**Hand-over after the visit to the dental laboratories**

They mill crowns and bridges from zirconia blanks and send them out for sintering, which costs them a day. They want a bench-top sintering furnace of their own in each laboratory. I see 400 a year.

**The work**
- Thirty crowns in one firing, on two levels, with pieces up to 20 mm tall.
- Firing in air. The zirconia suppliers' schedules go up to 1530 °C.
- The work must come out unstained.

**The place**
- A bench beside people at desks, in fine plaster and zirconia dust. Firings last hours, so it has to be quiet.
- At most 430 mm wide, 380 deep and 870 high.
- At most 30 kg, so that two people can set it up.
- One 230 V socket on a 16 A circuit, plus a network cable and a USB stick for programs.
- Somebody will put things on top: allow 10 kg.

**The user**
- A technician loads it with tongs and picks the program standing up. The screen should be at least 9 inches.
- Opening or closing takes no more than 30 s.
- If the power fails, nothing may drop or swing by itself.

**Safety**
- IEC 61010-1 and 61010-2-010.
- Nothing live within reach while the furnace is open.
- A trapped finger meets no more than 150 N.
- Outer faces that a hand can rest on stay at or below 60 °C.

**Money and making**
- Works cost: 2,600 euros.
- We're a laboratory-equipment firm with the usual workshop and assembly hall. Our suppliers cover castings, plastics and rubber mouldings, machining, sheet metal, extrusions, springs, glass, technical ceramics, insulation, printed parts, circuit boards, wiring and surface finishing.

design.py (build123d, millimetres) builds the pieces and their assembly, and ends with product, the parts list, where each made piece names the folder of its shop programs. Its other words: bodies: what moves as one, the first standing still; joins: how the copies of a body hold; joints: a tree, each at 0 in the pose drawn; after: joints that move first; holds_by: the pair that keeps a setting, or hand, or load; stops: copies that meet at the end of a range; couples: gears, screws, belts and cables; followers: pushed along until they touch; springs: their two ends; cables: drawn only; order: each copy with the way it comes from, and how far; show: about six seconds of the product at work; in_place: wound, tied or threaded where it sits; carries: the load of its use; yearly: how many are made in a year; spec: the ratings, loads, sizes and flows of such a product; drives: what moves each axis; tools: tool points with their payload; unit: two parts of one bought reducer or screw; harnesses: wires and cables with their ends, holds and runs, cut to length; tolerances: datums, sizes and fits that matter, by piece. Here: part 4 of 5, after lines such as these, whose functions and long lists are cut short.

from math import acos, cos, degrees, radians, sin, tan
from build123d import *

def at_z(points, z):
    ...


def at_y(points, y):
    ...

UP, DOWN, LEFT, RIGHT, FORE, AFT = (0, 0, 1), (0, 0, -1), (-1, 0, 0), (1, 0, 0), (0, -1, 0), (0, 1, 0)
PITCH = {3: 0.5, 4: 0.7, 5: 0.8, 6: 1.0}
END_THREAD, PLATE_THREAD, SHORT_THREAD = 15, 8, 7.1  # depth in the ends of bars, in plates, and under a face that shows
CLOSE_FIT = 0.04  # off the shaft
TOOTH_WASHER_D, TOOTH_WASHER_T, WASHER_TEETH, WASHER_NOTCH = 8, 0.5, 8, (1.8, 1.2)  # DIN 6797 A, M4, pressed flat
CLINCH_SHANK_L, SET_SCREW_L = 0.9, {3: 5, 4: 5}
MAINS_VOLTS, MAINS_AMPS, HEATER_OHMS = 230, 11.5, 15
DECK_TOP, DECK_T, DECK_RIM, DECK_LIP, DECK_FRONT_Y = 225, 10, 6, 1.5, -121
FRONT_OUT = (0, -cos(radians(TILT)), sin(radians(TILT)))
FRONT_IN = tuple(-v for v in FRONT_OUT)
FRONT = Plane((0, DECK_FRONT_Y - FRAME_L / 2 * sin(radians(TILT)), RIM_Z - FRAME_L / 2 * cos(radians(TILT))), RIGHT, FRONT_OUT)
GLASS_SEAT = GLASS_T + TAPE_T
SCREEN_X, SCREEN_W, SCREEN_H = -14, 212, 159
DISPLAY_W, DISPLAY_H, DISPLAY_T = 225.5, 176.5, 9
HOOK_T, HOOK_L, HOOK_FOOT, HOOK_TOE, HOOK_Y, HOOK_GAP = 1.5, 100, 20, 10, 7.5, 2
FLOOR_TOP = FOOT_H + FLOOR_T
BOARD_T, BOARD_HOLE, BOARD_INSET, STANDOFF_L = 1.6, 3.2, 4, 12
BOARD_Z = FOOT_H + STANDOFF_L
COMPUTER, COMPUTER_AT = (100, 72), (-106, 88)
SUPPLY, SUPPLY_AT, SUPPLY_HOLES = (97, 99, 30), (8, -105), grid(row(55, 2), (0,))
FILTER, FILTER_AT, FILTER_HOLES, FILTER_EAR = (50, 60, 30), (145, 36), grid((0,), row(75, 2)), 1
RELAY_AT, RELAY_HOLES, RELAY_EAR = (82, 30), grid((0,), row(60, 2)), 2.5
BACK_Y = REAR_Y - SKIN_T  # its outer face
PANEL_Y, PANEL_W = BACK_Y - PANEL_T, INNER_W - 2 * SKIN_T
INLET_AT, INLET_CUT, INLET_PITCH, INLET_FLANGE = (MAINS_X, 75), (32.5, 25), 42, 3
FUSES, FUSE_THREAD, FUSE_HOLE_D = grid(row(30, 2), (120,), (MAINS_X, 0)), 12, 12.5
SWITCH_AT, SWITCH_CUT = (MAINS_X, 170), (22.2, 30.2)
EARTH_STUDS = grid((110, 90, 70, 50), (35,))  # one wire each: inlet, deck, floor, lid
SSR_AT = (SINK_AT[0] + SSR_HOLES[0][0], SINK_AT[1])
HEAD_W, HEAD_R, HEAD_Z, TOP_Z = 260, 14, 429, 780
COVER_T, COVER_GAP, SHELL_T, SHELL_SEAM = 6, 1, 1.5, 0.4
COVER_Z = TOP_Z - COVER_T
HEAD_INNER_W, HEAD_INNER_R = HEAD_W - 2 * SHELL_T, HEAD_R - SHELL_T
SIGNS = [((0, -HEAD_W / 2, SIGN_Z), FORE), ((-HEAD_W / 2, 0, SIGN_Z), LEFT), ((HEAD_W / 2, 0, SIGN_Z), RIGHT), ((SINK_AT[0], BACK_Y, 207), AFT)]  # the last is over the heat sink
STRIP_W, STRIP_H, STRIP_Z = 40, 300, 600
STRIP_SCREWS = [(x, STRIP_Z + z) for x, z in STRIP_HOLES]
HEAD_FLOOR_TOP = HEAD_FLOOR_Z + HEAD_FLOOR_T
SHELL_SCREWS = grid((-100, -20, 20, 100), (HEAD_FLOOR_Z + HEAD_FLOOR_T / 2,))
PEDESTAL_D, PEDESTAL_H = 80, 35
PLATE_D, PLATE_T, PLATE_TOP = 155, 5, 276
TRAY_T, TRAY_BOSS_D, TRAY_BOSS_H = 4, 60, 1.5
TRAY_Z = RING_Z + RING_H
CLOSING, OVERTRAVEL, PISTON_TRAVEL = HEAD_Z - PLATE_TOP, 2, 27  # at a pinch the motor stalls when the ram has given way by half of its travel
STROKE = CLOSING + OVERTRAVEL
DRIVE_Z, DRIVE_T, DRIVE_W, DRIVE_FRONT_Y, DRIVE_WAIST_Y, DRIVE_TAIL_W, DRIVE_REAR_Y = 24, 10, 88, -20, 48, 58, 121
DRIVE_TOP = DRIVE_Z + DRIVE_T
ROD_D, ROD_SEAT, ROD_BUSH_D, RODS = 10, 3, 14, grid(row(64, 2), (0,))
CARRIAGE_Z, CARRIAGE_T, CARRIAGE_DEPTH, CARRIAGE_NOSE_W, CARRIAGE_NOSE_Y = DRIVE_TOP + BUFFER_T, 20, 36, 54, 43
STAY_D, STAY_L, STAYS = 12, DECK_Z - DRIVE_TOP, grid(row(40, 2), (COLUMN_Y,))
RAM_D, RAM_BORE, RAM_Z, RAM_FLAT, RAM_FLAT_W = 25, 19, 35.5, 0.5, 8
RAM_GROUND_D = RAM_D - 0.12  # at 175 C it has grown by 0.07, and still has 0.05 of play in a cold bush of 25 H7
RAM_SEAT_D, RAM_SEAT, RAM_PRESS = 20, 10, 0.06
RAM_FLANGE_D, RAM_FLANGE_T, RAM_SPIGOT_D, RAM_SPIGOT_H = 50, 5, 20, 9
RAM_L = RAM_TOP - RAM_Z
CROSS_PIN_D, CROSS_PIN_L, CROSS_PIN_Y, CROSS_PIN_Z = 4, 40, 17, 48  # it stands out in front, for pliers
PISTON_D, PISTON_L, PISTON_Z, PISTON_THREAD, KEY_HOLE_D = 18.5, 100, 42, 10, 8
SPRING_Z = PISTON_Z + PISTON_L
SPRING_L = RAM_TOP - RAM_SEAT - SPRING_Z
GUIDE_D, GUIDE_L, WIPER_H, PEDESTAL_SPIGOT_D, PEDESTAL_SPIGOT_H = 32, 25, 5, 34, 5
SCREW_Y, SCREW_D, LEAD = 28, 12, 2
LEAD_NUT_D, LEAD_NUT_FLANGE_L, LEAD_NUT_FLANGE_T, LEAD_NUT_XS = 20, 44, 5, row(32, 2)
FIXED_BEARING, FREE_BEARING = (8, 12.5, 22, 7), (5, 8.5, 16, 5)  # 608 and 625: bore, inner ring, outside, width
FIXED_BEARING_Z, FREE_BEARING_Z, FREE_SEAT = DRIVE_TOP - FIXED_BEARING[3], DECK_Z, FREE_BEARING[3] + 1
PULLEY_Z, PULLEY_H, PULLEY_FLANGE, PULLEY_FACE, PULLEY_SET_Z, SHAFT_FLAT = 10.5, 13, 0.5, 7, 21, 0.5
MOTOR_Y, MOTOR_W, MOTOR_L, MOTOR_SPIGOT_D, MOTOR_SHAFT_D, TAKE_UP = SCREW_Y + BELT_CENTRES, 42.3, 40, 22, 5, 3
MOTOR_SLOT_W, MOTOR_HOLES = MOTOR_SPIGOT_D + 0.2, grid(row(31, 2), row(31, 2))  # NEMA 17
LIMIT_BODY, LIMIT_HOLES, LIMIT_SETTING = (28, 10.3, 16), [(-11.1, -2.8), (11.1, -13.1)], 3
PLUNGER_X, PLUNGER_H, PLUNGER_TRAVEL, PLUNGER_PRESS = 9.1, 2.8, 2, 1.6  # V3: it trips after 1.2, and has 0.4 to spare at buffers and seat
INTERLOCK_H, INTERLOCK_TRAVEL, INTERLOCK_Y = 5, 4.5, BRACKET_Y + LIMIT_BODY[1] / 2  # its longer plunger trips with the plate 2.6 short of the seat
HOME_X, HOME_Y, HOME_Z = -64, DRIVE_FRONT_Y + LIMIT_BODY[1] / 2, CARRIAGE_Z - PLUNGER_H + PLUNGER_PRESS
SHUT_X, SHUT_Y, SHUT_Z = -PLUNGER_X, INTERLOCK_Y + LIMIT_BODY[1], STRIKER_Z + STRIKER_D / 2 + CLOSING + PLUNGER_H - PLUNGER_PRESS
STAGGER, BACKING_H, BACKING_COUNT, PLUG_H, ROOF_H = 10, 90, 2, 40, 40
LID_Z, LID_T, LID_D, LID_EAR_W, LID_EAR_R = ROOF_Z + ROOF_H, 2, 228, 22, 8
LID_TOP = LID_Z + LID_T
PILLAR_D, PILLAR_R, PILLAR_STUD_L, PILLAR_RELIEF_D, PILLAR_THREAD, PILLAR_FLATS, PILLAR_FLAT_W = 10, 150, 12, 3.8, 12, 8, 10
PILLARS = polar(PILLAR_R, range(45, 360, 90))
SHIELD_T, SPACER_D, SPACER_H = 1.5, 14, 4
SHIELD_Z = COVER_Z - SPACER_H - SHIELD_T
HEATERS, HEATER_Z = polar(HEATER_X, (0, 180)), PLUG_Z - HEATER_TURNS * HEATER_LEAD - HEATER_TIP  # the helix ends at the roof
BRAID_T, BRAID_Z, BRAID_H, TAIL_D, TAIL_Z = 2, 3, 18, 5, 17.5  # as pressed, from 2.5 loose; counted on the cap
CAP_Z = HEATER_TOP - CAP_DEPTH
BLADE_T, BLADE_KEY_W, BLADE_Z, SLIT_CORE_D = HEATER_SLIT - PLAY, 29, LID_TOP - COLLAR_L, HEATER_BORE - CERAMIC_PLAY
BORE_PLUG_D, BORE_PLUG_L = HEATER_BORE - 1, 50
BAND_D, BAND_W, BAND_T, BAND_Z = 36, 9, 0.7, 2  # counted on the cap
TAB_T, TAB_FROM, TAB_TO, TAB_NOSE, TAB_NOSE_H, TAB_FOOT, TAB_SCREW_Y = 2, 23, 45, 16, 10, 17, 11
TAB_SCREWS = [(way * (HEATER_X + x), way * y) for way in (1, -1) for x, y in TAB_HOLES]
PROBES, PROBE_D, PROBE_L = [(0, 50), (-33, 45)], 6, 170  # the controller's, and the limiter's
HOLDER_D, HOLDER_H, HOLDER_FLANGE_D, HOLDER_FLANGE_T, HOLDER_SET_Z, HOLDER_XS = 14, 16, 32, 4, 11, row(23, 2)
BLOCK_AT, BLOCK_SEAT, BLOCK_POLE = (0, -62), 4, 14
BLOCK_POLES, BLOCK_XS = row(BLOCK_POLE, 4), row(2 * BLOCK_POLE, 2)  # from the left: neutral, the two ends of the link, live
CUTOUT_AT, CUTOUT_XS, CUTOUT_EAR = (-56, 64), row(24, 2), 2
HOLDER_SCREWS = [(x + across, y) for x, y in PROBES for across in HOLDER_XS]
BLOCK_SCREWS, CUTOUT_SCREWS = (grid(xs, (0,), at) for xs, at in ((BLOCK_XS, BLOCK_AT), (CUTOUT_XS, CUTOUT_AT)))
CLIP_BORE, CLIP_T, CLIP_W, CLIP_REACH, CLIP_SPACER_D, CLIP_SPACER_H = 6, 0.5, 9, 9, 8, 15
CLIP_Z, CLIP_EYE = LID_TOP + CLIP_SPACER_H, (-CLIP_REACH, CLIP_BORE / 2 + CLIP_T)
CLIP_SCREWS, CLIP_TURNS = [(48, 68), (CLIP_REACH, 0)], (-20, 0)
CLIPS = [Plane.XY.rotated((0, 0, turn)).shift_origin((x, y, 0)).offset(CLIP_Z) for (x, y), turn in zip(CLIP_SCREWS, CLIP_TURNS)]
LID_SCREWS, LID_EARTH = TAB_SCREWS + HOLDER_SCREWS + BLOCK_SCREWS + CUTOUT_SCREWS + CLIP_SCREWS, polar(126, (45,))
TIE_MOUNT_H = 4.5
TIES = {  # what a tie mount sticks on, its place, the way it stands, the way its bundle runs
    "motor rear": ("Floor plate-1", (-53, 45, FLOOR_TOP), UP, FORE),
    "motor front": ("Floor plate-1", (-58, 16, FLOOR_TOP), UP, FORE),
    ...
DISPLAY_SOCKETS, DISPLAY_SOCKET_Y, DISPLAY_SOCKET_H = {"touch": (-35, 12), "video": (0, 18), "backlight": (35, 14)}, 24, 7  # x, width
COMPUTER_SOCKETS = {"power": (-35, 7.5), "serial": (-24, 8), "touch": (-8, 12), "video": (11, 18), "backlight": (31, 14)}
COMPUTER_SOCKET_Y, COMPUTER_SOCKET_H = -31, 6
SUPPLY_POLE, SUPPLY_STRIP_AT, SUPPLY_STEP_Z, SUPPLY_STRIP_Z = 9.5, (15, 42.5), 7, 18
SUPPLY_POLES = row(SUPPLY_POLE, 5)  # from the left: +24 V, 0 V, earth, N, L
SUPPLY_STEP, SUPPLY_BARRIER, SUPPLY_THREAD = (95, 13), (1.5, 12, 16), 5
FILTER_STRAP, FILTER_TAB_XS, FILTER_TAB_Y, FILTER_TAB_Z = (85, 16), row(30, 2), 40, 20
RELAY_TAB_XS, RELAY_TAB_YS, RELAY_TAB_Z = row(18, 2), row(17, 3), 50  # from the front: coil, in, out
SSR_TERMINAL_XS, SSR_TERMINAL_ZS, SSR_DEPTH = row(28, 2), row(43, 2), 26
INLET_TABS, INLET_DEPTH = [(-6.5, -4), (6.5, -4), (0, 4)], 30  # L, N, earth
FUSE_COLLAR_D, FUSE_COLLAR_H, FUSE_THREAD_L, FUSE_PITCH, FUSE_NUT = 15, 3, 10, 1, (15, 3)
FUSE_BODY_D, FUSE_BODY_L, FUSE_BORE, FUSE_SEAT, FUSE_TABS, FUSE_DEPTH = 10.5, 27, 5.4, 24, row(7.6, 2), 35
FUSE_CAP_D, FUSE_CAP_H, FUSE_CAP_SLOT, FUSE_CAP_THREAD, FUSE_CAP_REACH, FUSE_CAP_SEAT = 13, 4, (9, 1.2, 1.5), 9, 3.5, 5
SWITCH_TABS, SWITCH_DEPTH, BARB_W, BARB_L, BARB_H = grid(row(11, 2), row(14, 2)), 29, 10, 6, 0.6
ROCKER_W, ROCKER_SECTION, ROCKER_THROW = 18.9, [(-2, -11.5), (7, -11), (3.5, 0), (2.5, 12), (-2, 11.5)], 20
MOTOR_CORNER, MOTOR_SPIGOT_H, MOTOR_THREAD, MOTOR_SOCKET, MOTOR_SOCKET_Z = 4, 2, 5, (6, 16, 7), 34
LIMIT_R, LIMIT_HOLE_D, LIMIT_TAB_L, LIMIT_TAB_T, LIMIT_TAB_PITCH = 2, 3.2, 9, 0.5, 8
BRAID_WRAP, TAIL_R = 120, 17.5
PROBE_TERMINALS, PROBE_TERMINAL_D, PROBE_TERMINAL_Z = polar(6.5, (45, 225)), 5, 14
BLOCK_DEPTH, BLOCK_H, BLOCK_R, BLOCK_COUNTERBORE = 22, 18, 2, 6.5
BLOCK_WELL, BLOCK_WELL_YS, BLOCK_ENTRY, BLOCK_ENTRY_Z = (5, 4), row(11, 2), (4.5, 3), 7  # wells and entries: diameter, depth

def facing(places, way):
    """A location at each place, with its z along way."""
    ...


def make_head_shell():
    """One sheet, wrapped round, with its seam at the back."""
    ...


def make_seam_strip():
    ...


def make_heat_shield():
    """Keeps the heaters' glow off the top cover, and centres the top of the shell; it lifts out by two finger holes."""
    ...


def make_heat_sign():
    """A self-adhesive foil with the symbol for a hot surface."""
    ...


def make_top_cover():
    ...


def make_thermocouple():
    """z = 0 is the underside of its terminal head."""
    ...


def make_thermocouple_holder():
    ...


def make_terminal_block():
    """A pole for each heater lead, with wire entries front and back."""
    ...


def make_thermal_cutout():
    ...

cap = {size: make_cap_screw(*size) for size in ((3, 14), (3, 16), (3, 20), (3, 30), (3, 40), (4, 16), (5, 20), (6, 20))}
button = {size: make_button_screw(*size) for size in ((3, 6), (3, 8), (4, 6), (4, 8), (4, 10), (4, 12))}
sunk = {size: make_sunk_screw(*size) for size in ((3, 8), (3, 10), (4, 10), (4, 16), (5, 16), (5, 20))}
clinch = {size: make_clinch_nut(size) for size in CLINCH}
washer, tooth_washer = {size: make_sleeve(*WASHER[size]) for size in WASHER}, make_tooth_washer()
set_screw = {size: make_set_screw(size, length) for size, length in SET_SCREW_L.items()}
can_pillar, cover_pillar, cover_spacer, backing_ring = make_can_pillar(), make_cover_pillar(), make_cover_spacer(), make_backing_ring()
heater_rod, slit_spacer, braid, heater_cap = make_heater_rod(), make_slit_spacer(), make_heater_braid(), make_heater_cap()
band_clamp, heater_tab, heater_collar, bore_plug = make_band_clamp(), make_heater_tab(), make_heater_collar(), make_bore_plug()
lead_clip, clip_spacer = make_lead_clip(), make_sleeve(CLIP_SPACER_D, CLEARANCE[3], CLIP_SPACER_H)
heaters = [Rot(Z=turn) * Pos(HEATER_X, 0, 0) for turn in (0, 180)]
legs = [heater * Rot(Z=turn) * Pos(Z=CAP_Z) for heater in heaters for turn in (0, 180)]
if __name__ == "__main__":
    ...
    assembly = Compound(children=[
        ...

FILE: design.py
        *[p * Pos(Z=LID_TOP) * heater_collar for p in heaters],  # Heater collar
        *[p * Pos(Z=HEATER_Z) * heater_rod for p in heaters],  # Heater rod
        *[p * Pos(Z=BLADE_Z - BORE_PLUG_L) * bore_plug for p in heaters],  # Bore plug
        *[p * Pos(Z=BLADE_Z) * slit_spacer for p in heaters],  # Slit spacer
        *[p * braid for p in legs],  # Contact braid
        *[p * heater_cap for p in legs],  # Heater cap
        *[p * Pos(Z=CAP_Z + BAND_Z) * band_clamp for p in heaters],  # Band clamp
        *[p * Pos(Z=LID_TOP) * heater_tab for p in heaters],  # Heater tab
        *[Pos(x, y, LID_TOP + TAB_T) * button[3, 6] for x, y in TAB_SCREWS],  # Tab screw
        *[Pos(x, y, LID_TOP) * make_thermocouple_holder() for x, y in PROBES],  # Thermocouple holder
        *[Pos(x, y, LID_TOP + HOLDER_FLANGE_T) * button[3, 8] for x, y in HOLDER_SCREWS],  # Holder screw
        *[Pos(x, y, LID_TOP + HOLDER_H) * make_thermocouple() for x, y in PROBES],  # Thermocouple
        *[Pos(x, y - PROBE_D / 2 - SET_SCREW_L[3], LID_TOP + HOLDER_SET_Z) * Rot(X=90) * set_screw[3] for x, y in PROBES],  # Holder set screw
        Pos(*BLOCK_AT, LID_TOP) * make_terminal_block(),  # Terminal block-1
        *[Pos(x, y, LID_TOP + BLOCK_SEAT) * button[3, 8] for x, y in BLOCK_SCREWS],  # Block screw
        Pos(*CUTOUT_AT, LID_TOP) * make_thermal_cutout(),  # Thermal cut-out-1
        *[Pos(x, y, LID_TOP + CUTOUT_EAR) * button[3, 6] for x, y in CUTOUT_SCREWS],  # Cut-out screw
        *[Pos(x, y, LID_TOP) * clip_spacer for x, y in CLIP_SCREWS],  # Clip spacer
        *[clip.location * lead_clip for clip in CLIPS],  # Lead clip
        *[Pos(x, y, CLIP_Z + 2 * CLIP_T) * cap[3, 20] for x, y in CLIP_SCREWS],  # Clip screw
        Pos(Z=HEAD_Z) * make_head_shell(),  # Head shell-1
        Pos(0, HEAD_INNER_W / 2, STRIP_Z) * make_seam_strip(),  # Seam strip-1
        *[p * clinch[3] for p in facing(at_y(STRIP_SCREWS, HEAD_INNER_W / 2 - SHELL_T), FORE)],  # Strip clinch nut
        *[p * button[3, 6] for p in facing(at_y(STRIP_SCREWS, HEAD_W / 2), AFT)],  # Strip screw
        *[p * tooth_washer for p in facing(at_y(SHELL_SCREWS, HEAD_W / 2), AFT)],  # Shell tooth washer
        *[p * button[4, 8] for p in facing(at_y(SHELL_SCREWS, HEAD_W / 2 + TOOTH_WASHER_T), AFT)],  # Shell screw
        *[Plane(origin=at, z_dir=way).location * make_heat_sign() for at, way in SIGNS],  # Heat sign
        Pos(Z=SHIELD_Z) * make_heat_shield(),  # Heat shield-1
        *[Pos(x, y, COVER_Z - SPACER_H) * cover_spacer for x, y in PILLARS],  # Cover spacer
        Pos(Z=COVER_Z) * make_top_cover(),  # Top cover-1
        *[Pos(x, y, TOP_Z) * sunk[5, 20] for x, y in PILLARS],  # Cover screw
    ])


def made(material, finish, *names):
    return {name: {"folder": name.lower().replace(" ", "_"), "material": material, "finish": finish} for name in names}


def standard(size, *names):
    return {name: {"bought": size} for name in names}


def rustless(size, *names, grade="304"):
    """Standard parts that get hot."""
    return {name: {"bought": size, "material": f"stainless steel {grade}", "finish": STAINLESS} for name in names}


def unit(name, material, finish, grams, **more):
    return {"bought": name, "material": material, "finish": finish, "grams": grams, **more}


def thread(size, start, end, male=False, pitch=None):
    return {"male": male, "d": size, "pitch": pitch or PITCH[size], "from": start, "to": end}


def copies(name, last, first=1):
    return [f"{name}-{k}" for k in range(first, last + 1)]


def put(what, way=None, travel=30):
    step = {"put": [what] if isinstance(what, str) else what}
    return {**step, "from": way, "travel": travel} if way else step


def earth_points(fastener, last, first, way):
    """The steps that build up these earth points."""
    return [put(what, way) for what in (copies("Earth tooth washer", last, first), copies("Earth washer", last, first), fastener)]


def limit_steps(k, screw):
    """The steps that screw on a limit switch."""
    return [put([f"Limit switch-{k}", f"Limit plunger-{k}"], AFT), put(copies("Limit washer", 2 * k, 2 * k - 1), FORE),
            put(copies(screw, 2), FORE, 35), put(copies("Limit nut", 2 * k, 2 * k - 1), AFT)]


MOUNTS = dict(zip(TIES, copies("Tie mount", len(TIES))))


def stick(copy):
    """The step that puts the tie mounts on a copy."""
    names = [name for name in TIES if TIES[name][0] == copy]
    return put([MOUNTS[name] for name in names], TIES[names[0]][2], 10)


def ties(bundle_d, *names):
    return {name: {"tie": MOUNTS[name], "at": tuple(Vector(TIES[name][1]) + Vector(TIES[name][2]) * (TIE_MOUNT_H + bundle_d / 2)), "along": TIES[name][3]} for name in names}


def clips(*names):
    eye = at_y([CLIP_EYE], 0)[0]
    return {name: {"by": f"Lead clip-{k}", "at": tuple(clip.from_local_coords(eye)), "along": tuple(-clip.y_dir)} for k, (name, clip) in enumerate(zip(names, CLIPS), 1)}


def fork(at, along):
    return {"at": at, "along": along}


def fits(datums, *bores, shafts=()):
    """Bores to H7, placed from the seating face and the register; shafts, as (diameter, height), to h7 on their drawn size."""
    return {"general": "ISO 2768-mK", "datums": datums,
            "features": [{"at": at, "size": "H7", "position": 0.03} for at in bores] + [{"at": (d / 2, 0, z), "size": "h7"} for d, z in shafts]}


def sleeved(*way, colour="black"):
    return {"via": list(way), "cover": f"{colour} sleeve"}


def twisted(*way):
    return {"via": list(way), "cover": "twisted"}


def plug(board, ref):
    return {"board": f"{board} board-1", "ref": ref}


def end(copy, by, at, out, **more):
    return {"on": copy, "by": by, "at": at, "out": out, **more}


def panel_end(copy, at, tab, depth, by="spade 6.3"):
    """A tab of a unit in the rear panel."""
    return end(copy, by, (at[0] + tab[0], BACK_Y - depth, at[1] + tab[1]), FORE)


def earth_end(copy, face, axis, out):
    """A ring terminal on the tooth washer of an earth point."""
    return end(copy, "ring M4", tuple(Vector(face) + Vector(axis) * TOOTH_WASHER_T), out, row=axis)


def stud_end(k):
    return earth_end(f"Earth stud-{k}", at_y(EARTH_STUDS, PANEL_Y)[k - 1], FORE, UP)


def block_end(pole, out):
    return end("Terminal block-1", "ferrule", (BLOCK_AT[0] + BLOCK_POLES[pole], BLOCK_AT[1] + out[1] * BLOCK_DEPTH / 2, LID_TOP + BLOCK_ENTRY_Z), out)


def braid_end(k, x, out):
    return end(f"Contact braid-{k}", "lead", (x, out[1] * TAIL_R, CAP_Z + TAIL_Z), out)


def filter_end(k, out):
    return end(f"Filter pole-{k + 1}", "spade 6.3", (FILTER_AT[0] + FILTER_TAB_XS[k], FILTER_AT[1] + out[1] * FILTER_TAB_Y, FLOOR_TOP + FILTER_TAB_Z), out)


def probe_end(k):
    x, y, z = (*PROBES[k - 1], LID_TOP + HOLDER_H + PROBE_TERMINAL_Z)
    return end(f"Thermocouple-{k}", "screw", (x, y, z), UP, pins={str(pin): (x + a, y + b, z) for pin, (a, b) in enumerate(PROBE_TERMINALS, 1)})


def relay_end(pole, tab):
    return end("Safety relay-1", "spade 6.3", (RELAY_AT[0] + RELAY_TAB_XS[pole], RELAY_AT[1] + RELAY_TAB_YS[tab], FLOOR_TOP + RELAY_TAB_Z), UP)


def ssr_end(side, load):
    at = (SSR_AT[0] + SSR_TERMINAL_XS[side], BACK_Y - SSR_DEPTH, SSR_AT[1] + SSR_TERMINAL_ZS[load])
    return end("Solid-state relay-1", "ring M4" if load else "ring M3", at, UP if load else DOWN, row=FORE)


def supply_end(pole):
    at = (SUPPLY_AT[0] + SUPPLY_STRIP_AT[0] + SUPPLY_POLES[pole], SUPPLY_AT[1] + SUPPLY_STRIP_AT[1], FLOOR_TOP + SUPPLY_STRIP_Z)
    return end("Supply terminal strip-1", "fork M3", at, AFT, row=UP)


def switch_end(copy, x, y, z):
    return end(copy, "spade 4.8", (x - LIMIT_BODY[0] / 2 - LIMIT_TAB_L, y, z), LEFT, row=UP, pitch=LIMIT_TAB_PITCH)


def computer_end(name, by):
    at = (COMPUTER_AT[0] + COMPUTER_SOCKETS[name][0], COMPUTER_AT[1] + COMPUTER_SOCKET_Y, BOARD_Z + BOARD_T + COMPUTER_SOCKET_H)
    return end("Computer-1", by, at, UP, row=RIGHT)


def display_end(name, by):
    at = FRONT.from_local_coords((SCREEN_X + DISPLAY_SOCKETS[name][0], DISPLAY_SOCKET_Y, -GLASS_SEAT - DISPLAY_T - DISPLAY_SOCKET_H))
    return end("Display-1", by, tuple(at), FRONT_IN, row=RIGHT)


def lead(name, after, net, wire, amps, start, way, finish):
    """A harness of one wire; way is its free length and the points that it is led by."""
    return {"name": name, "after": after, "ends": {"a": start, "b": finish}, "runs": [["a", *way, "b"]], "wires": [[net, "a.1", "b.1", wire, amps]]}


def heater_lead(name, net, start, way, finish):
    """A wire on the lid, in a glass-fibre sleeve."""
    return {**lead(name, "Earth screw-1", net, HOT_WIRE, MAINS_AMPS, start, way, finish), "runs": [sleeved("a", *way, "b", colour="white")]}


LIVE, NEUTRAL, EARTH = (f"2.5 mm2 {colour} silicone" for colour in ("brown", "blue", "green-yellow"))
HOT_WIRE, HOT_LIVE, HOT_NEUTRAL, HOT_EARTH = (f"2.5 mm2 {colour} PTFE" for colour in ("white", "brown", "blue", "green-yellow"))
DISPLAY_PLUGS = {"touch": "JST PH 4", "video": "DF13 2x10", "backlight": "JST PH 5"}
MOTOR = "NEMA 17 stepper motor 42 x 40, 24 V, 1.5 A, 0.42 N m"
SCREW_SET = "stainless trapezoidal lead screw Tr12x2 with bronze flange nut"
LIMIT = "miniature limit switch V3, pin plunger, 5 A"
INTERLOCK = "door interlock switch in a V3 case, normally open, overtravel plunger 4.5 mm, 5 A"
SUPPLY_UNIT = "enclosed power supply 230 V to 24 V 3.2 A 75 W"
FILTER_UNIT = "mains EMC filter 250 V 16 A, chassis mount"
ROCKER = "rocker switch, 2-pole, 250 V 16 A"
FUSE_HOLDER = "panel fuse holder 5 x 20, 250 V 16 A"
BLACK, SILVER, STAINLESS = "#2b2b2e anodised aluminium", "anodised aluminium", "stainless steel"
SET_HEIGHT = PULLEY_SET_Z - PULLEY_Z

product = {
    "name": "Dental sintering furnace with bottom lift",
    "yearly": 400,
    "pieces": {
        **made("aluminium 6061-T6", SILVER, "Deck", "Top cover", "Pedestal", "Drive plate", "Carriage", "Lift stay", "Piston"),
        **made("aluminium 6061-T6", BLACK, "Front frame", "Head floor"),
        **made("aluminium 6061-T6", "aluminium", "Side frame"),
        **made("aluminium 6063-T6", BLACK, "Column", "Heat sink"),
        **made("aluminium 6063-T6", "aluminium", "Lead duct"),
        **made("aluminium 5052-H32", BLACK, "Head shell", "Seam strip", "Heat shield", "Rear panel", "Right side plate", "Left side plate"),
        **made("aluminium 5052-H32", "aluminium", "Floor plate", "Belt hatch", "Display bar", "Switch rail", "Switch bracket", "Side hook"),
        **made("stainless steel 303", STAINLESS, "Post", "Guide rod", "Ram head", "Thermocouple holder"),
        **made("stainless steel 304", STAINLESS, "Ram", "Lift plate", "Seat ring", "Chamber can", "Can lid", "Heater tab", "Bearing retainer", "Closing spring"),
        "Can pillar": {"folder": "can_pillar", "material": "stainless steel 303", "finish": STAINLESS,
                       "threads": [thread(5, (0, 0, 0), (0, 0, END_THREAD)), thread(5, (0, 0, LID_Z - HEAD_FLOOR_TOP), (0, 0, LID_Z - HEAD_FLOOR_TOP - END_THREAD))]},
        "Cover pillar": {"folder": "cover_pillar", "material": "stainless steel 303", "finish": STAINLESS,
                         "threads": [thread(5, (0, 0, -LID_T), (0, 0, -PILLAR_STUD_L), male=True), thread(5, (0, 0, SHIELD_Z - LID_TOP), (0, 0, SHIELD_Z - LID_TOP - PILLAR_THREAD))]},
        **made("ceramic fibre board", "#f1ece6 ceramic", "Insulation table", "Mouth ring", "Chamber liner", "Roof plug", "Bore plug", "Backing ring", "Roof backing"),
        **made("ceramic fibre board", "#c9c7c2 ceramic", "Roof pad", "Floor pad"),
        **made("ceramic Al2O3", "#f4f3f0 ceramic", "Spacer ring", "Sintering tray"),
        **made("ceramic Al2O3", "#eadcb8 ceramic", "Support pin"),
        **made("ceramic steatite", "#efeadc ceramic", "Heater cap", "Heater collar", "Slit spacer", "Cover spacer"),
        **made("ceramic SiC", "#3a3d3c ceramic", "Heater rod"),
        **made("FR4", "green", "Control board", "Power board", "Key board"),
        **made("foam", "black foam", "Glass tape", "Display pad"),
        **made("rubber NBR", "black rubber", "Buffer"),
        "Front glass": unit("toughened cover glass 320 x 210 x 3", "glass", "#1a1a1e clear", 510),  # no stock part: a glassworks grinds and toughens it to drawing
        "Display": unit("10.4 inch TFT display 1024 x 768, LVDS, with capacitive touch sensor, 12 V 6 W", "glass", "#56555c plastic", 430),
        "Optical bond": unit("optically clear silicone adhesive sheet for a 10.4 inch screen, 0.5 thick", "silicone", "clear", 17),
        "Computer": unit("Pico-ITX single-board computer 12 V 8 W, RJ45, 2 USB-A, LVDS", "FR4", "#1f5a36 plastic", 130),
        "Power supply": unit(SUPPLY_UNIT, "aluminium", "aluminium", 235, threads=[thread(3, (x, y, 0), (x, y, SUPPLY_THREAD)) for x, y in SUPPLY_HOLES]),
        "Supply terminal strip": unit(SUPPLY_UNIT, "PBT-GF30 V0", "black plastic", 15),
        "Mains filter": unit(FILTER_UNIT, "steel", "zinc steel", 75),
        "Filter insert": unit(FILTER_UNIT, "PBT-GF30 V0", "black plastic", 118),
        "Filter pole": unit(FILTER_UNIT, "brass", "brass", 3.5),
        "Safety relay": unit("power relay, 2-pole, 250 V 25 A, coil 24 V 1.9 W", "PBT-GF30 V0", "black plastic", 90),
        "Solid-state relay": unit("solid-state relay 230 V 25 A, random turn-on, input 4 to 32 V", "PBT-GF30 V0", "dark grey plastic", 90),
        "Mains inlet": unit("mains inlet IEC 60320 C20, 250 V 16 A", "PA6 V0", "black plastic", 22),
        "Mains switch": unit(ROCKER, "PA6 V0", "black plastic", 12),
        "Switch rocker": unit(ROCKER, "PA6 V0", "black plastic", 2),
        "Fuse holder": unit(FUSE_HOLDER, "PBT-GF30 V0", "black plastic", 5,
                            threads=[thread(FUSE_THREAD, (0, 0, 0), (0, 0, -FUSE_THREAD_L), male=True, pitch=FUSE_PITCH),
                                     thread(FUSE_CAP_THREAD, (0, 0, FUSE_COLLAR_H), (0, 0, -FUSE_CAP_SEAT), pitch=FUSE_PITCH)]),
        "Fuse cap": unit("screw cap of a " + FUSE_HOLDER, "PBT-GF30 V0", "black plastic", 2,
                         threads=[thread(FUSE_CAP_THREAD, (0, 0, FUSE_COLLAR_H), (0, 0, -FUSE_CAP_REACH), male=True, pitch=FUSE_PITCH)]),
        "Fuse holder nut": unit("panel nut M12x1", "PA6 V0", "black plastic", 0.4, threads=[thread(FUSE_THREAD, (0, 0, 0), (0, 0, FUSE_NUT[1]), pitch=FUSE_PITCH)]),
        "Fuse": unit("cartridge fuse 5 x 20, T 16 A 250 V", "ceramic", "white", 1),
        "Foot": unit("screw-on rubber foot 20 x 6 with a moulded-in steel washer", "rubber", "black rubber", 2),
        "Cable grommet": unit("ribbed silicone grommet sleeve for an 18 hole, bore 15", "silicone", "#a5432c rubber", 1),
        "Tie mount": unit("self-adhesive cable tie mount 12.5 x 20", "PA6 V0", "white plastic", 0.6),
        "Lift motor": unit(MOTOR, "steel", "black paint", 275, threads=[thread(3, (x, y, 0), (x, y, MOTOR_THREAD)) for x, y in MOTOR_HOLES]),
        "Motor shaft": unit(MOTOR, "steel", "steel", 9),
        "Lead screw": unit(SCREW_SET, "stainless steel 304", STAINLESS, 145),  # its supplier turns the ends to drawing
        "Lead nut": unit(SCREW_SET, "bronze CuSn12", "bronze", 55, threads=[thread(4, (x, 0, 0), (x, 0, LEAD_NUT_FLANGE_T)) for x in LEAD_NUT_XS]),
        "Screw pulley": unit("timing pulley GT2, 30 teeth, bore 8", "aluminium", "aluminium", 10, threads=[thread(3, (4, 0, SET_HEIGHT), (11, 0, SET_HEIGHT))]),
        "Motor pulley": unit("timing pulley GT2, 20 teeth, bore 5", "aluminium", "aluminium", 5, threads=[thread(3, (2.5, 0, SET_HEIGHT), (8, 0, SET_HEIGHT))]),
        "Belt": unit("toothed belt GT2 160 x 6", "rubber CR", "black rubber", 1.5),
        "Ram bush": unit("sintered bronze bush 25 x 32 x 25, with synthetic oil for 200 C", "sintered bronze", "bronze", 52),
        "Carriage bush": unit("sintered bronze bush 10 x 14 x 20", "sintered bronze", "bronze", 10),
        "Ram wiper": unit("metal-cased rod wiper 25 x 32 x 5 FKM", "rubber FKM", "black rubber", 3),
        "Plate seal": unit("hollow silicone O-ring 135 x 4, wall 0.5, 50 Shore A", "silicone", "#e3d27a rubber", 3),
        "Limit switch": unit(LIMIT, "PBT-GF30 V0", "black plastic", 6),
        "Limit plunger": unit(LIMIT, "PBT-GF30 V0", "red plastic", 0.1),
        "Interlock switch": unit(INTERLOCK, "PBT-GF30 V0", "black plastic", 7),
        "Interlock plunger": unit(INTERLOCK, "PBT-GF30 V0", "red plastic", 0.2),
        "Striker": unit("steel spacer sleeve 6 x 3.2 x 35", "steel", "zinc steel", 5.6),
        "Insulating jacket": unit("flexible microporous insulation panel in glass cloth, 10 thick, 1200 C", "ceramic fibre board", "#c9c7c2 ceramic", 400),
        "Contact braid": unit("nickel contact braid 18 x 2.5, 25 A, 600 C", "nickel", "nickel", 6),
        "Band clamp": unit("stainless worm-drive hose clip 25-40 x 9 with Inconel spring insert", "stainless steel 304", STAINLESS, 16),
        "Heat sign": unit("self-adhesive aluminium hot-surface sign IEC 60417-5041, 20 x 20", "aluminium", "#f2c400 plastic", 0.3),
        "Thermocouple": unit("thermocouple type S in an alumina sheath 6 x 170", "ceramic Al2O3", "#f4f3f0 ceramic", 30),
        "Terminal block": unit("porcelain terminal block, 4-pole, 450 V 24 A", "porcelain", "#f4f3f0 ceramic", 56),
        "Thermal cut-out": unit("ceramic bimetal thermal cut-out 250 C, manual reset, 10 A", "ceramic steatite", "#efeadc ceramic", 8),
        "Lead clip": unit("stainless P-clip 6 x 9", "stainless steel 304", STAINLESS, 1.3),
        "Clip spacer": unit("steatite spacer bush 8 x 3.4 x 15", "ceramic steatite", "#efeadc ceramic", 1.7),
        **standard("BEARING 608", "Fixed bearing inner ring", "Fixed bearing outer ring"),
        **standard("BEARING 625", "Free bearing inner ring", "Free bearing outer ring"),
        **standard("ISO4762 M3x14", "Motor screw"),
        **standard("ISO4762 M3x16", "Limit screw"),
        **standard("ISO4762 M3x30", "Interlock screw"),
        **standard("ISO4762 M3x40", "Striker screw"),  # with thread lock
        **standard("ISO4762 M4x16", "Frame screw", "Deck screw", "Nut flange screw"),
        **standard("ISO4762 M5x20", "Stay screw", "Drive plate screw"),
        **standard("ISO4762 M6x20", "Post screw"),
        **standard("ISO7380 M3x6", "Board screw", "Supply screw", "Strip screw", "Hatch screw"),
        **standard("ISO7380 M3x8", "Display screw", "Inlet screw"),
        **standard("ISO7380 M4x6", "Filter screw"),
        **standard("ISO7380 M4x8", "Foot screw", "Relay screw", "Sink screw", "Retainer screw", "Rail screw", "Shell screw"),
        **standard("ISO7380 M4x10", "Floor screw", "SSR screw"),
        **standard("ISO7380 M4x12", "Side screw"),
        **standard("ISO10642 M3x10", "Panel screw"),
        **standard("ISO10642 M4x16", "Pedestal screw"),
        **standard("ISO10642 M5x16", "Rod screw"),
        **standard("ISO10642 M5x20", "Column screw"),
        **rustless("ISO4762 M3x20", "Clip screw"),
        **rustless("ISO7380 M3x6", "Tab screw", "Cut-out screw"),
        **rustless("ISO7380 M3x8", "Holder screw", "Block screw"),
        **rustless("ISO7380 M4x8", "Earth screw"),
        **rustless("ISO10642 M3x8", "Seat screw"),
        **rustless("ISO10642 M4x10", "Plate screw"),
        **rustless("ISO10642 M5x16", "Pillar screw"),
        **rustless("ISO10642 M5x20", "Cover screw"),
        "Holder set screw": {"bought": "ISO4026 M3x5", "material": "brass", "finish": "brass"},  # soft on the alumina sheath
        **standard("ISO4026 M3x5", "Pulley set screw"),  # on a flat, with thread lock
        **standard("ISO4026 M4x5", "Ram set screw"),  # keeps the cross pin in the piston, with thread lock
        **standard("ISO4032 M3", "Inlet nut", "Limit nut"),  # with thread lock
        **standard("ISO4032 M4", "Earth nut"),
        **standard("ISO7089 M3", "Motor washer", "Limit washer"),
        **rustless("ISO7089 M4", "Earth washer"),
        **{f"{place} tooth washer": unit("toothed lock washer DIN 6797 A 4.3", "stainless steel 301", STAINLESS, 0.1) for place in ("Earth", "Sink", "Shell", "Side")},
        **rustless("ISO2338 4x40", "Cross pin", grade="303"),
        **standard("CLINCH M3", "Strip clinch nut", "Hatch clinch nut"),
        **rustless("CLINCH M3", "Lid clinch nut", grade="17-4PH"),  # harder than the lid
        **rustless("CLINCH M4", "Earth clinch nut", grade="17-4PH"),
        **standard("CLINCH M4", "Floor clinch nut"),
        **standard("STANDOFF M3x12", "Standoff"),
        **standard("STUD M4x10", "Earth stud"),
    },
    "bodies": {
        "frame": ["Deck-1"],
        "carriage": ["Carriage-1", *copies("Carriage bush", 2), "Lead nut-1", *copies("Nut flange screw", 2),
                     "Piston-1", "Ram set screw-1", "Cross pin-1", "Closing spring-1"],
        "table": ["Ram-1", "Ram head-1", "Striker-1", "Striker screw-1", "Lift plate-1", *copies("Plate screw", 3), "Plate seal-1",
                  "Insulation table-1", *copies("Support pin", 6), *copies("Spacer ring", 2), *copies("Sintering tray", 2)],
        "screw": ["Lead screw-1", "Fixed bearing inner ring-1", "Free bearing inner ring-1", "Screw pulley-1", "Pulley set screw-1"],
        "rotor": ["Motor shaft-1", "Motor pulley-1", "Pulley set screw-2"],
        "home plunger": ["Limit plunger-1"],
        "shut plunger": ["Limit plunger-2"],
        "interlock plunger": ["Interlock plunger-1"],
        "rocker": ["Switch rocker-1"],
    },
    "joins": [
        ["Glass tape-1", "Front frame-1", "glue"], ["Front glass-1", "Glass tape-1", "glue"], ["Key board-1", "Glass tape-1", "glue"],
        ["Optical bond-1", "Front glass-1", "glue"], ["Display-1", "Optical bond-1", "glue"],
        ["Side hook-1", "Left side plate-1", "glue"], ["Side hook-2", "Right side plate-1", "glue"],
        *[[f"Display pad-{k}", f"Display bar-{k}", "glue"] for k in (1, 2)],
        # Nuts, standoffs and studs are clinched: the sheet flows into a knurled undercut
        *[[copy, "Floor plate-1", "press"] for copy in copies("Floor clinch nut", 8) + copies("Hatch clinch nut", 4) + copies("Standoff", 12) + copies("Earth stud", 6, 5)],
        *[[copy, "Rear panel-1", "press"] for copy in copies("Earth stud", 4)],
        *[[copy, "Seam strip-1", "press"] for copy in copies("Strip clinch nut", 8)],
        *[[copy, "Can lid-1", "press"] for copy in (*copies("Lid clinch nut", len(LID_SCREWS)), "Earth clinch nut-1")],
        ["Mains switch-1", "Rear panel-1", "snap"],
        *[[copy, "Head shell-1", "glue"] for copy in copies("Heat sign", 3)], ["Heat sign-4", "Rear panel-1", "glue"],
        *[[MOUNTS[name], on, "glue"] for name, (on, *_) in TIES.items()],
        ["Ram bush-1", "Pedestal-1", "press"], ["Ram wiper-1", "Pedestal-1", "press"], ["Ram head-1", "Ram-1", "press"],
        *[[copy, "Carriage-1", "press"] for copy in copies("Carriage bush", 2)],
        *[[f"Buffer-{k}", f"Guide rod-{2 - k % 2}", "press"] for k in (1, 2, 3, 4)],
        ["Fixed bearing inner ring-1", "Lead screw-1", "press"], ["Free bearing inner ring-1", "Lead screw-1", "press"],  # k5 journals, drawn at their nominal size
        *[[copy, "Deck-1", "press"] for copy in copies("Cable grommet", 2)],
        *[[copy, "Can lid-1", "press"] for copy in copies("Cable grommet", 4, 3)],
        *[[copy, "Head floor-1", "press"] for copy in copies("Cable grommet", 6, 5)],
        ["Plate seal-1", "Lift plate-1", "press"],  # stretched round the groove's inner wall, and drawn so
        ["Insulation table-1", "Lift plate-1", "rests"],
        *[[copy, "Insulation table-1", "rests"] for copy in copies("Support pin", 6)],
        *[["Spacer ring-1", copy, "rests"] for copy in copies("Support pin", 6)],
        ["Spacer ring-2", "Sintering tray-1", "rests"], ["Sintering tray-2", "Spacer ring-2", "rests"],
        ["Sintering tray-1", "Spacer ring-1", "rests"], ["Roof pad-1", "Roof backing-1", "rests"],
        *[[copy, "Head floor-1", "rests"] for copy in ("Chamber can-1", *copies("Lead duct", 2))],
        *[[f"Bore plug-{k}", f"Slit spacer-{k}", "glue"] for k in (1, 2)],  # refractory cement, which the soft fibre follows
        *[[f"Heater collar-{k}", "Can lid-1", "rests"] for k in (1, 2)],
        *[[f"{name}-{k}", f"Heater collar-{k}", "rests"] for k in (1, 2) for name in ("Heater rod", "Slit spacer")],
        # The band draws the cap's halves shut, and they press the braids on the rod
        *[[f"Band clamp-{(k + 1) // 2}", f"Heater cap-{k}", "clamp"] for k in (1, 2, 3, 4)],
    ],

    "joints": [
        {"name": "lift", "type": "slide", "on": "frame", "moves": "carriage", "at": [*RODS[0], CARRIAGE_Z + CARRIAGE_T / 2], "axis": UP, "range": [0, STROKE]},
        {"name": "overtravel", "type": "slide", "on": "carriage", "moves": "table", "at": [0, 0, CROSS_PIN_Z], "axis": UP, "range": [-PISTON_TRAVEL, 0], "after": {"lift": STROKE}},
        {"name": "lead screw", "type": "hinge", "on": "frame", "moves": "screw", "at": [0, SCREW_Y, DRIVE_TOP], "axis": UP},
        {"name": "motor", "type": "hinge", "on": "frame", "moves": "rotor", "at": [0, MOTOR_Y, DRIVE_TOP], "axis": UP},
        {"name": "home switch", "type": "slide", "on": "frame", "moves": "home plunger", "at": [HOME_X + PLUNGER_X, HOME_Y, HOME_Z], "axis": UP,
         "range": [PLUNGER_PRESS - PLUNGER_TRAVEL, PLUNGER_PRESS]},
        {"name": "shut switch", "type": "slide", "on": "frame", "moves": "shut plunger", "at": [SHUT_X + PLUNGER_X, SHUT_Y, SHUT_Z], "axis": UP, "range": [0, PLUNGER_TRAVEL]},
        {"name": "interlock switch", "type": "slide", "on": "frame", "moves": "interlock plunger", "at": [SHUT_X + PLUNGER_X, INTERLOCK_Y, SHUT_Z], "axis": UP,
         "range": [0, INTERLOCK_TRAVEL]},
        {"name": "mains switch", "type": "hinge", "on": "frame", "moves": "rocker", "at": [SWITCH_AT[0], BACK_Y, SWITCH_AT[1]], "axis": RIGHT, "range": [-ROCKER_THROW, 0],
         "holds_by": ["Mains switch-1", "Switch rocker-1"]},
    ],
    # In use the lift stops 0.4 short of its buffers: at the lower switch, and 2 after the upper one has tripped.
    # If the motor stalls or the steps run out before that, something is in the way, and the lift turns back
    "stops": [
        {"joint": "lift", "at": 0, "between": ["Carriage-1", "Buffer-1"]},
        {"joint": "lift", "at": STROKE, "between": ["Carriage-1", "Buffer-3"]},
        {"joint": "overtravel", "at": 0, "between": ["Ram-1", "Cross pin-1"]},
        {"joint": "overtravel", "at": -PISTON_TRAVEL, "between": ["Ram-1", "Cross pin-1"]},
    ],
    "couples": [
        {"follows": "lead screw", "drive": "lift", "ratio": -360 / LEAD, "between": ["Lead screw-1", "Lead nut-1"], "unit": True},
        {"follows": "motor", "drive": "lead screw", "between": ["Motor pulley-1", "Screw pulley-1"], "belt": "Belt-1"},
    ],
    "followers": [
        {"joint": "overtravel", "between": ["Lift plate-1", "Seat ring-1"], "toward": 1},
        {"joint": "home switch", "between": ["Limit plunger-1", "Carriage-1"], "toward": 1},
        {"joint": "shut switch", "between": ["Limit plunger-2", "Striker-1"], "toward": -1},
        {"joint": "interlock switch", "between": ["Interlock plunger-1", "Striker-1"], "toward": -1},
    ],
    "springs": [{"copy": "Closing spring-1", "from": ["carriage", [0, 0, SPRING_Z]], "to": ["table", [0, 0, SPRING_Z + SPRING_L]]}],
    # The motor shuts the furnace at 0.6 A: 0.12 N m x 1.5 x 2 pi x 0.27 / 2 mm = 150 N, and it stalls at 0.17 N m; the screw locks itself.
    # The board gives that current only while the interlock switch is pressed, with the plate within 2.6 of its seat. Wherever a finger fits it allows 0.25 A,
    # with no program: 62 N against 40 N of weight and friction, and a stall at 90 N. A finger or hand on any step then meets 71 N going up, and 115 N going down
    "drives": [{"joint": "lift", "by": ["Lift motor-1", "Motor shaft-1"], "rated": 150, "peak": 210, "speed": 8, "brake": False}],
    "tools": [{"on": "Sintering tray-1", "at": [0, 0, TRAY_Z + TRAY_T + TRAY_BOSS_H], "payload_kg": 0.5}],
    "carries": [{"on": copies("Sintering tray", 2), "newtons": 5}],
    # The seats that keep ram, guide rods and lead screw parallel, and what runs or is pressed in them
    "tolerances": {
        "Deck": fits([(0, MOTOR_Y, 0), (PEDESTAL_SPIGOT_D / 2, 0, DECK_T / 2)],
                     (0, 0, DECK_T / 2), (0, SCREW_Y, FREE_SEAT / 2), *at_z(RODS, ROD_SEAT / 2)),
        "Drive plate": fits([(KEY_HOLE_D, 0, DRIVE_T), (FIXED_BEARING[2] / 2, SCREW_Y, DRIVE_T - ROD_SEAT)],
                            (0, SCREW_Y, DRIVE_T - ROD_SEAT), *at_z(RODS, DRIVE_T - ROD_SEAT / 2)),
        "Carriage": fits([(0, -CARRIAGE_DEPTH / 2 + 2, CARRIAGE_T), (RODS[0][0] + ROD_BUSH_D / 2, 0, CARRIAGE_T / 2)], *at_z(RODS, CARRIAGE_T / 2)),
        "Pedestal": fits([(PEDESTAL_SPIGOT_D, 0, 0), ((PEDESTAL_SPIGOT_D - CLOSE_FIT) / 2, 0, -PEDESTAL_SPIGOT_H / 2)], (0, 0, PEDESTAL_H / 2),
                         shafts=[(PEDESTAL_SPIGOT_D - CLOSE_FIT, -PEDESTAL_SPIGOT_H / 2)]),
        "Guide rod": fits([(ROD_D / 2 - 1, 0, 0), ((ROD_D - CLOSE_FIT) / 2, 0, STAY_L / 2)], shafts=[(ROD_D - CLOSE_FIT, STAY_L / 2)]),
        "Ram": fits([(RAM_D / 2 - 1, 0, RAM_L), (RAM_GROUND_D / 2, 0, RAM_L / 2)], (RAM_SEAT_D / 2, 0, RAM_L - RAM_SEAT / 2), shafts=[(RAM_GROUND_D, RAM_L / 2)]),
        "Ram head": fits([(RAM_D / 2, 0, 0), ((RAM_SEAT_D + RAM_PRESS) / 2, 0, -RAM_SEAT / 2)],
                         shafts=[(RAM_SEAT_D + RAM_PRESS, -RAM_SEAT / 2), (RAM_SPIGOT_D - CLOSE_FIT, RAM_FLANGE_T + PLATE_T / 2)]),
        "Lift plate": fits([(RAM_FLANGE_D / 2, 0, 0), (RAM_SPIGOT_D / 2, 0, PLATE_T / 2)], (0, 0, PLATE_T / 2)),
    },
    "order": [
        # The lift is built under the deck
        put("Deck-1"),
        put(copies("Guide rod", 2), DOWN), put(copies("Rod screw", 2), UP),
        put(copies("Lift stay", 2), DOWN), put(copies("Stay screw", 2), UP),
        put(copies("Cable grommet", 2), UP),
        put("Column-1", UP), put(copies("Column screw", 3), DOWN),
        put(copies("Post", 2), UP), put(copies("Post screw", 2), DOWN),
        {"group": "pedestal", "steps": [put("Pedestal-1"), put("Ram bush-1", UP, 40), put("Ram wiper-1", UP)]},
        put("@pedestal", UP), put(copies("Pedestal screw", 4), DOWN),
        put(copies("Buffer", 4, 3), DOWN, 200),
        {"group": "carriage", "steps": [
            put("Carriage-1"), put(copies("Carriage bush", 2), UP), put("Lead nut-1", DOWN), put(copies("Nut flange screw", 2), UP),
            put("Lead screw-1", DOWN, 200),
            put(["Free bearing inner ring-1", "Free bearing outer ring-1"], UP),
            put("Bearing retainer-1", DOWN),
            put(["Fixed bearing inner ring-1", "Fixed bearing outer ring-1"], DOWN)]},
        put("@carriage", DOWN, 200),
        put(copies("Buffer", 2), DOWN),
        put("Drive plate-1", DOWN), put(copies("Drive plate screw", 4), DOWN), put(copies("Retainer screw", 2), UP),
        put("Screw pulley-1", DOWN), put("Pulley set screw-1", RIGHT),
        put(["Lift motor-1", "Motor shaft-1"], UP), put(copies("Motor washer", 4), DOWN), put(copies("Motor screw", 4), DOWN),
        put("Motor pulley-1", DOWN), put("Pulley set screw-2", RIGHT),
        {"put": ["Belt-1"], "in_place": "wound"},  # an endless belt: it is looped round the screw's pulley, and slid on with the motor's
        {"group": "ram", "steps": [put("Ram-1"), put("Ram head-1", UP), put("Closing spring-1", DOWN, 230), put("Piston-1", DOWN, 115)]},
        put("@ram", UP, 230), put("Cross pin-1", FORE, 45), put("Ram set screw-1", DOWN), put("Striker-1", FORE), put("Striker screw-1", FORE, 45),
        {"group": "switch rail", "steps": [put("Switch rail-1"), *limit_steps(1, "Limit screw"), stick("Switch rail-1")]},
        put("@switch rail", FORE, 40), put(copies("Rail screw", 2), DOWN), put(copies("Rail screw", 6, 5), FORE),
        {"group": "switch bracket", "steps": [put("Switch bracket-1"), put(["Interlock switch-1", "Interlock plunger-1"], AFT), *limit_steps(2, "Interlock screw")]},
        put("@switch bracket", FORE, 40), put(copies("Rail screw", 4, 3), DOWN),
        put("Lift plate-1", UP), put(copies("Plate screw", 3), UP), put("Plate seal-1", UP),
        *earth_points(copies("Earth screw", 3, 2), 9, 8, DOWN), stick("Deck-1"),
        # Base
        put(copies("Side frame", 2), DOWN), stick("Side frame-1"), stick("Side frame-2"),
        {"put": copies("Deck screw", 3), "path": [[0, 0, -20], [20, 0, 0], [0, 0, -200]]},
        {"put": copies("Deck screw", 6, 4), "path": [[0, 0, -20], [-20, 0, 0], [0, 0, -200]]},
        {"group": "front", "steps": [
            put("Front frame-1"), put("Glass tape-1", FRONT_OUT), put("Front glass-1", FRONT_OUT),
            put("Optical bond-1", FRONT_IN, 40), put(["Key board-1", "Display-1"], FRONT_IN, 40),
            put(copies("Display pad", 2), FRONT_IN), put(copies("Display bar", 2), FRONT_IN), put(copies("Display screw", 4), FRONT_IN),
            *earth_points("Earth screw-4", 10, 10, FRONT_IN), stick("Front frame-1"), stick("Display bar-1"), stick("Display-1"), stick("Display bar-2")]},
        put("@front", FORE, 60),
        {"put": copies("Frame screw", 2), "path": [[20 * v for v in FRONT_IN], [20, 0, 0], [0, 300, 0]]},
        {"put": copies("Frame screw", 4, 3), "path": [[20 * v for v in FRONT_IN], [-20, 0, 0], [0, 300, 0]]},
        {"group": "floor", "steps": [
            put("Floor plate-1"), put(copies("Floor clinch nut", 4) + copies("Hatch clinch nut", 4), UP), put(copies("Floor clinch nut", 8, 5), DOWN),
            put(copies("Standoff", 12), DOWN), put(copies("Earth stud", 6, 5), DOWN), *earth_points(copies("Earth nut", 6, 5), 6, 5, UP), stick("Floor plate-1"),
            put(copies("Foot", 4), DOWN), put(copies("Foot screw", 4), DOWN),
            put(["Power supply-1", "Supply terminal strip-1"], UP), put(copies("Supply screw", 2), DOWN),
            put(["Mains filter-1", "Filter insert-1", *copies("Filter pole", 2)], UP), put(copies("Filter screw", 2), UP),
            put("Safety relay-1", UP), put(copies("Relay screw", 2), UP),
            put(["Control board-1", "Power board-1", "Computer-1"], UP), put(copies("Board screw", 12), UP)]},
        put("@floor", DOWN, 70), put(copies("Floor screw", 6), DOWN), put("Belt hatch-1", DOWN), put(copies("Hatch screw", 4), DOWN),
        {"group": "rear panel", "steps": [
            put("Rear panel-1"), put(copies("Earth stud", 4), AFT), *earth_points(copies("Earth nut", 4), 4, 1, FORE), stick("Rear panel-1"),
            put("Heat sink-1", AFT), put(copies("Sink tooth washer", 4), FORE), put(copies("Sink screw", 4), FORE),
            put("Solid-state relay-1", FORE), put(copies("SSR screw", 2), FORE),  # on a film of thermal paste, which isn't drawn
            put("Mains inlet-1", AFT, 40), put(copies("Inlet screw", 2), AFT), put(copies("Inlet nut", 2), FORE),
            put(copies("Fuse holder", 2), AFT, 45), put(copies("Fuse holder nut", 2), FORE, 45), put(copies("Fuse", 2), AFT), put(copies("Fuse cap", 2), AFT),
            put(["Mains switch-1", "Switch rocker-1"], AFT, 40), put("Heat sign-4", AFT, 10)]},
        put("@rear panel", AFT, 45), put(copies("Panel screw", 6), AFT),
        # Head
        {"group": "head floor", "steps": [
            put("Head floor-1"), put("Seat ring-1", DOWN), put(copies("Seat screw", 6), DOWN),
            put(copies("Can pillar", 4), UP), put(copies("Pillar screw", 4), DOWN), put(copies("Cable grommet", 6, 5), DOWN)]},
        put("@head floor", UP), put(copies("Post screw", 4, 3), UP), put(copies("Column screw", 6, 4), UP),
        put("Floor pad-1", UP), put("Mouth ring-1", UP, 40), put("Chamber can-1", UP, 60), put("Insulating jacket-1", UP, 230), put("Chamber liner-1", UP, 220),
        *[put(copy, UP, 230) for copy in copies("Backing ring", BACKING_COUNT)],
        put("Roof plug-1", UP, 90), put("Roof backing-1", UP, 50), put("Roof pad-1", UP),
        {"group": "lid", "steps": [put("Can lid-1"), put([*copies("Lid clinch nut", len(LID_SCREWS)), "Earth clinch nut-1"], DOWN)]},
        put(copies("Lead duct", 2), UP, 260), put("@lid", UP), put(copies("Cover pillar", 4), UP), put(copies("Cable grommet", 4, 3), UP), put(copies("Heater collar", 2), UP),
        *[step for k, one, other in ((1, AFT, FORE), (2, FORE, AFT)) for step in (
            {"group": f"core {k}", "steps": [put(f"Slit spacer-{k}"), put(f"Bore plug-{k}", DOWN)]},
            {"group": f"heater {k}", "steps": [
                put(f"Heater rod-{k}"), put(f"@core {k}", UP, 140),
                put(copies("Contact braid", 2 * k, 2 * k - 1), UP, 40), put(f"Heater cap-{2 * k - 1}", one), put(f"Heater cap-{2 * k}", other),
                put(f"Band clamp-{k}", UP, 40)]},
            put(f"@heater {k}", UP, 220))],
        put(copies("Heater tab", 2), UP, 80), put(copies("Tab screw", 4), UP),  # then the bands are tightened
        put(copies("Thermocouple holder", 2), UP), put(copies("Holder screw", 4), UP), put(copies("Thermocouple", 2), UP, 180), put(copies("Holder set screw", 2), FORE, 10),
        put("Terminal block-1", UP), put(copies("Block screw", 2), UP),
        put("Thermal cut-out-1", UP), put(copies("Cut-out screw", 2), UP),
        put(copies("Clip spacer", 2), UP), put(copies("Lead clip", 2), UP), put(copies("Clip screw", 2), UP), *earth_points("Earth screw-1", 7, 7, UP),
        # The base is wired through the open side frames, each earth point being tightened on its ring; then come the covers
        *[step for k, side, way in ((1, "Left", -1), (2, "Right", 1)) for step in (
            {"group": f"side {k}", "steps": [put(f"{side} side plate-1"), put(f"Side hook-{k}", (-way, 0, 0))]},
            {"put": [f"@side {k}"], "path": [[0, HOOK_TOE, 0], [30 * way, 0, 0]]})],
        put(copies("Side tooth washer", 4), AFT), put(copies("Side screw", 4), AFT),
        {"group": "shell", "steps": [
            put("Seam strip-1"), put(copies("Strip clinch nut", 8), FORE), put("Head shell-1", UP, 330), put(copies("Strip screw", 8), AFT),
            *[put(f"Heat sign-{k}", SIGNS[k - 1][1], 10) for k in (1, 2, 3)]]},
        put("@shell", UP, 350), put(copies("Shell tooth washer", 4), AFT), put(copies("Shell screw", 4), AFT),
        put("Heat shield-1", UP), put(copies("Cover spacer", 4), UP), put("Top cover-1", UP), put(copies("Cover screw", 4), UP),
        # The ceramics travel apart, and are set on by the user
        {"group": "table", "steps": [put("Insulation table-1"), put(copies("Support pin", 6), UP)]},
        {"put": ["@table"], "path": [[0, 0, 10], [0, -200, 0]]},
        *[put(f"{name}-{k}", UP, 20) for k in (1, 2) for name in ("Spacer ring", "Sintering tray")],
    ],
    # Supplies
    #   230 V 12 A    inlet, two 16 A fuses, switch, filter, power board; all in 2.5 mm2, for 17 A   Inlet to fuse ... Filter to power board
    #   24 V 3.2 A    enclosed supply, behind 2 A on the power board            Power board to supply, 24 V lead
    #   12 V 1.5 A    converter on the control board, for computer and display  Computer lead, Display lead
    #   3.3 V 0.1 A   regulator on the control board, also for the key board    Front lead
    # Loads
    #   heaters, two in series, 2 kW   current transformer, safety relay, solid-state relay   Power board to relay, Heater supply (right duct), Right heater feed ... Left heater return
    #   lift motor, 0.25 A, 0.6 shut   stepper driver, J3                                     Motor lead
    #   solid-state relay, 15 mA       transistor, fired from the zero crossings, J7          Relay control lead
    #   safety relay coil, 80 mA       interlock chain and two transistors in series, J7      Relay control lead
    # Inputs
    #   both limit switches; the door's interlock switch      J4       Limit switch lead
    #   thermal cut-out; both thermocouples                   J5, J6   Head sensor lead (left duct)
    #   lift slider and key; heater current, zero crossings   J8, J9   Front lead
    # The safety relay's coil is fed through interlock switch, upper limit switch and cut-out in series, and the controller reads the chain behind each.
    #   It opens both heater poles as the plate leaves its seat, at 250 C on the lid, and, by a latching comparator that needs no program, at 1600 C in the chamber
    # Earth: from the inlet to the rear panel, and from there to deck, floor and can lid; the front frame to the deck, the 24 V supply to the floor.
    #   Side frames, head floor and top cover are bonded by their screws in bare threads and seats; side plates, shell and heat sink by tooth washers;
    #   0 V, and with it the thermocouples and the data ports, by the control board's four screw pads
    "harnesses": [
        *[lead(f"Inlet to fuse {net}", "Mains switch-1", f"{net} in", wire, MAINS_AMPS, panel_end("Mains inlet-1", INLET_AT, INLET_TABS[k], INLET_DEPTH), [65],
               panel_end(f"Fuse holder-{k + 1}", FUSES[k], (0, FUSE_TABS[0]), FUSE_DEPTH, "spade 4.8")) for k, net, wire in ((0, "L", LIVE), (1, "N", NEUTRAL))],
        *[lead(f"Fuse to switch {net}", "Mains switch-1", f"{net} fused", wire, MAINS_AMPS, panel_end(f"Fuse holder-{k + 1}", FUSES[k], (0, FUSE_TABS[1]), FUSE_DEPTH, "spade 4.8"), [60],
               panel_end("Mains switch-1", SWITCH_AT, SWITCH_TABS[2 * k], SWITCH_DEPTH)) for k, net, wire in ((0, "L", LIVE), (1, "N", NEUTRAL))],
        {"name": "Switch to filter", "after": "Earth screw-1",
         "ends": {"switch L": panel_end("Mains switch-1", SWITCH_AT, SWITCH_TABS[1], SWITCH_DEPTH), "filter L": filter_end(0, AFT),
                  "switch N": panel_end("Mains switch-1", SWITCH_AT, SWITCH_TABS[3], SWITCH_DEPTH), "filter N": filter_end(1, AFT)},
         "holds": ties(6.7, "mains"),
         "runs": [["switch L", 150, (150, 58, 176), (178, 85, 145), "mains"], ["switch N", 130, (163, 68, 174), (178, 90, 145), "mains"],
                  ["mains", 110, (165, 114, 48), (138, 110, 33), "filter L"], ["mains", 80, (170, 106, 42), "filter N"]],
         "wires": [["L switched", "switch L.1", "filter L.1", LIVE, MAINS_AMPS], ["N switched", "switch N.1", "filter N.1", NEUTRAL, MAINS_AMPS]]},
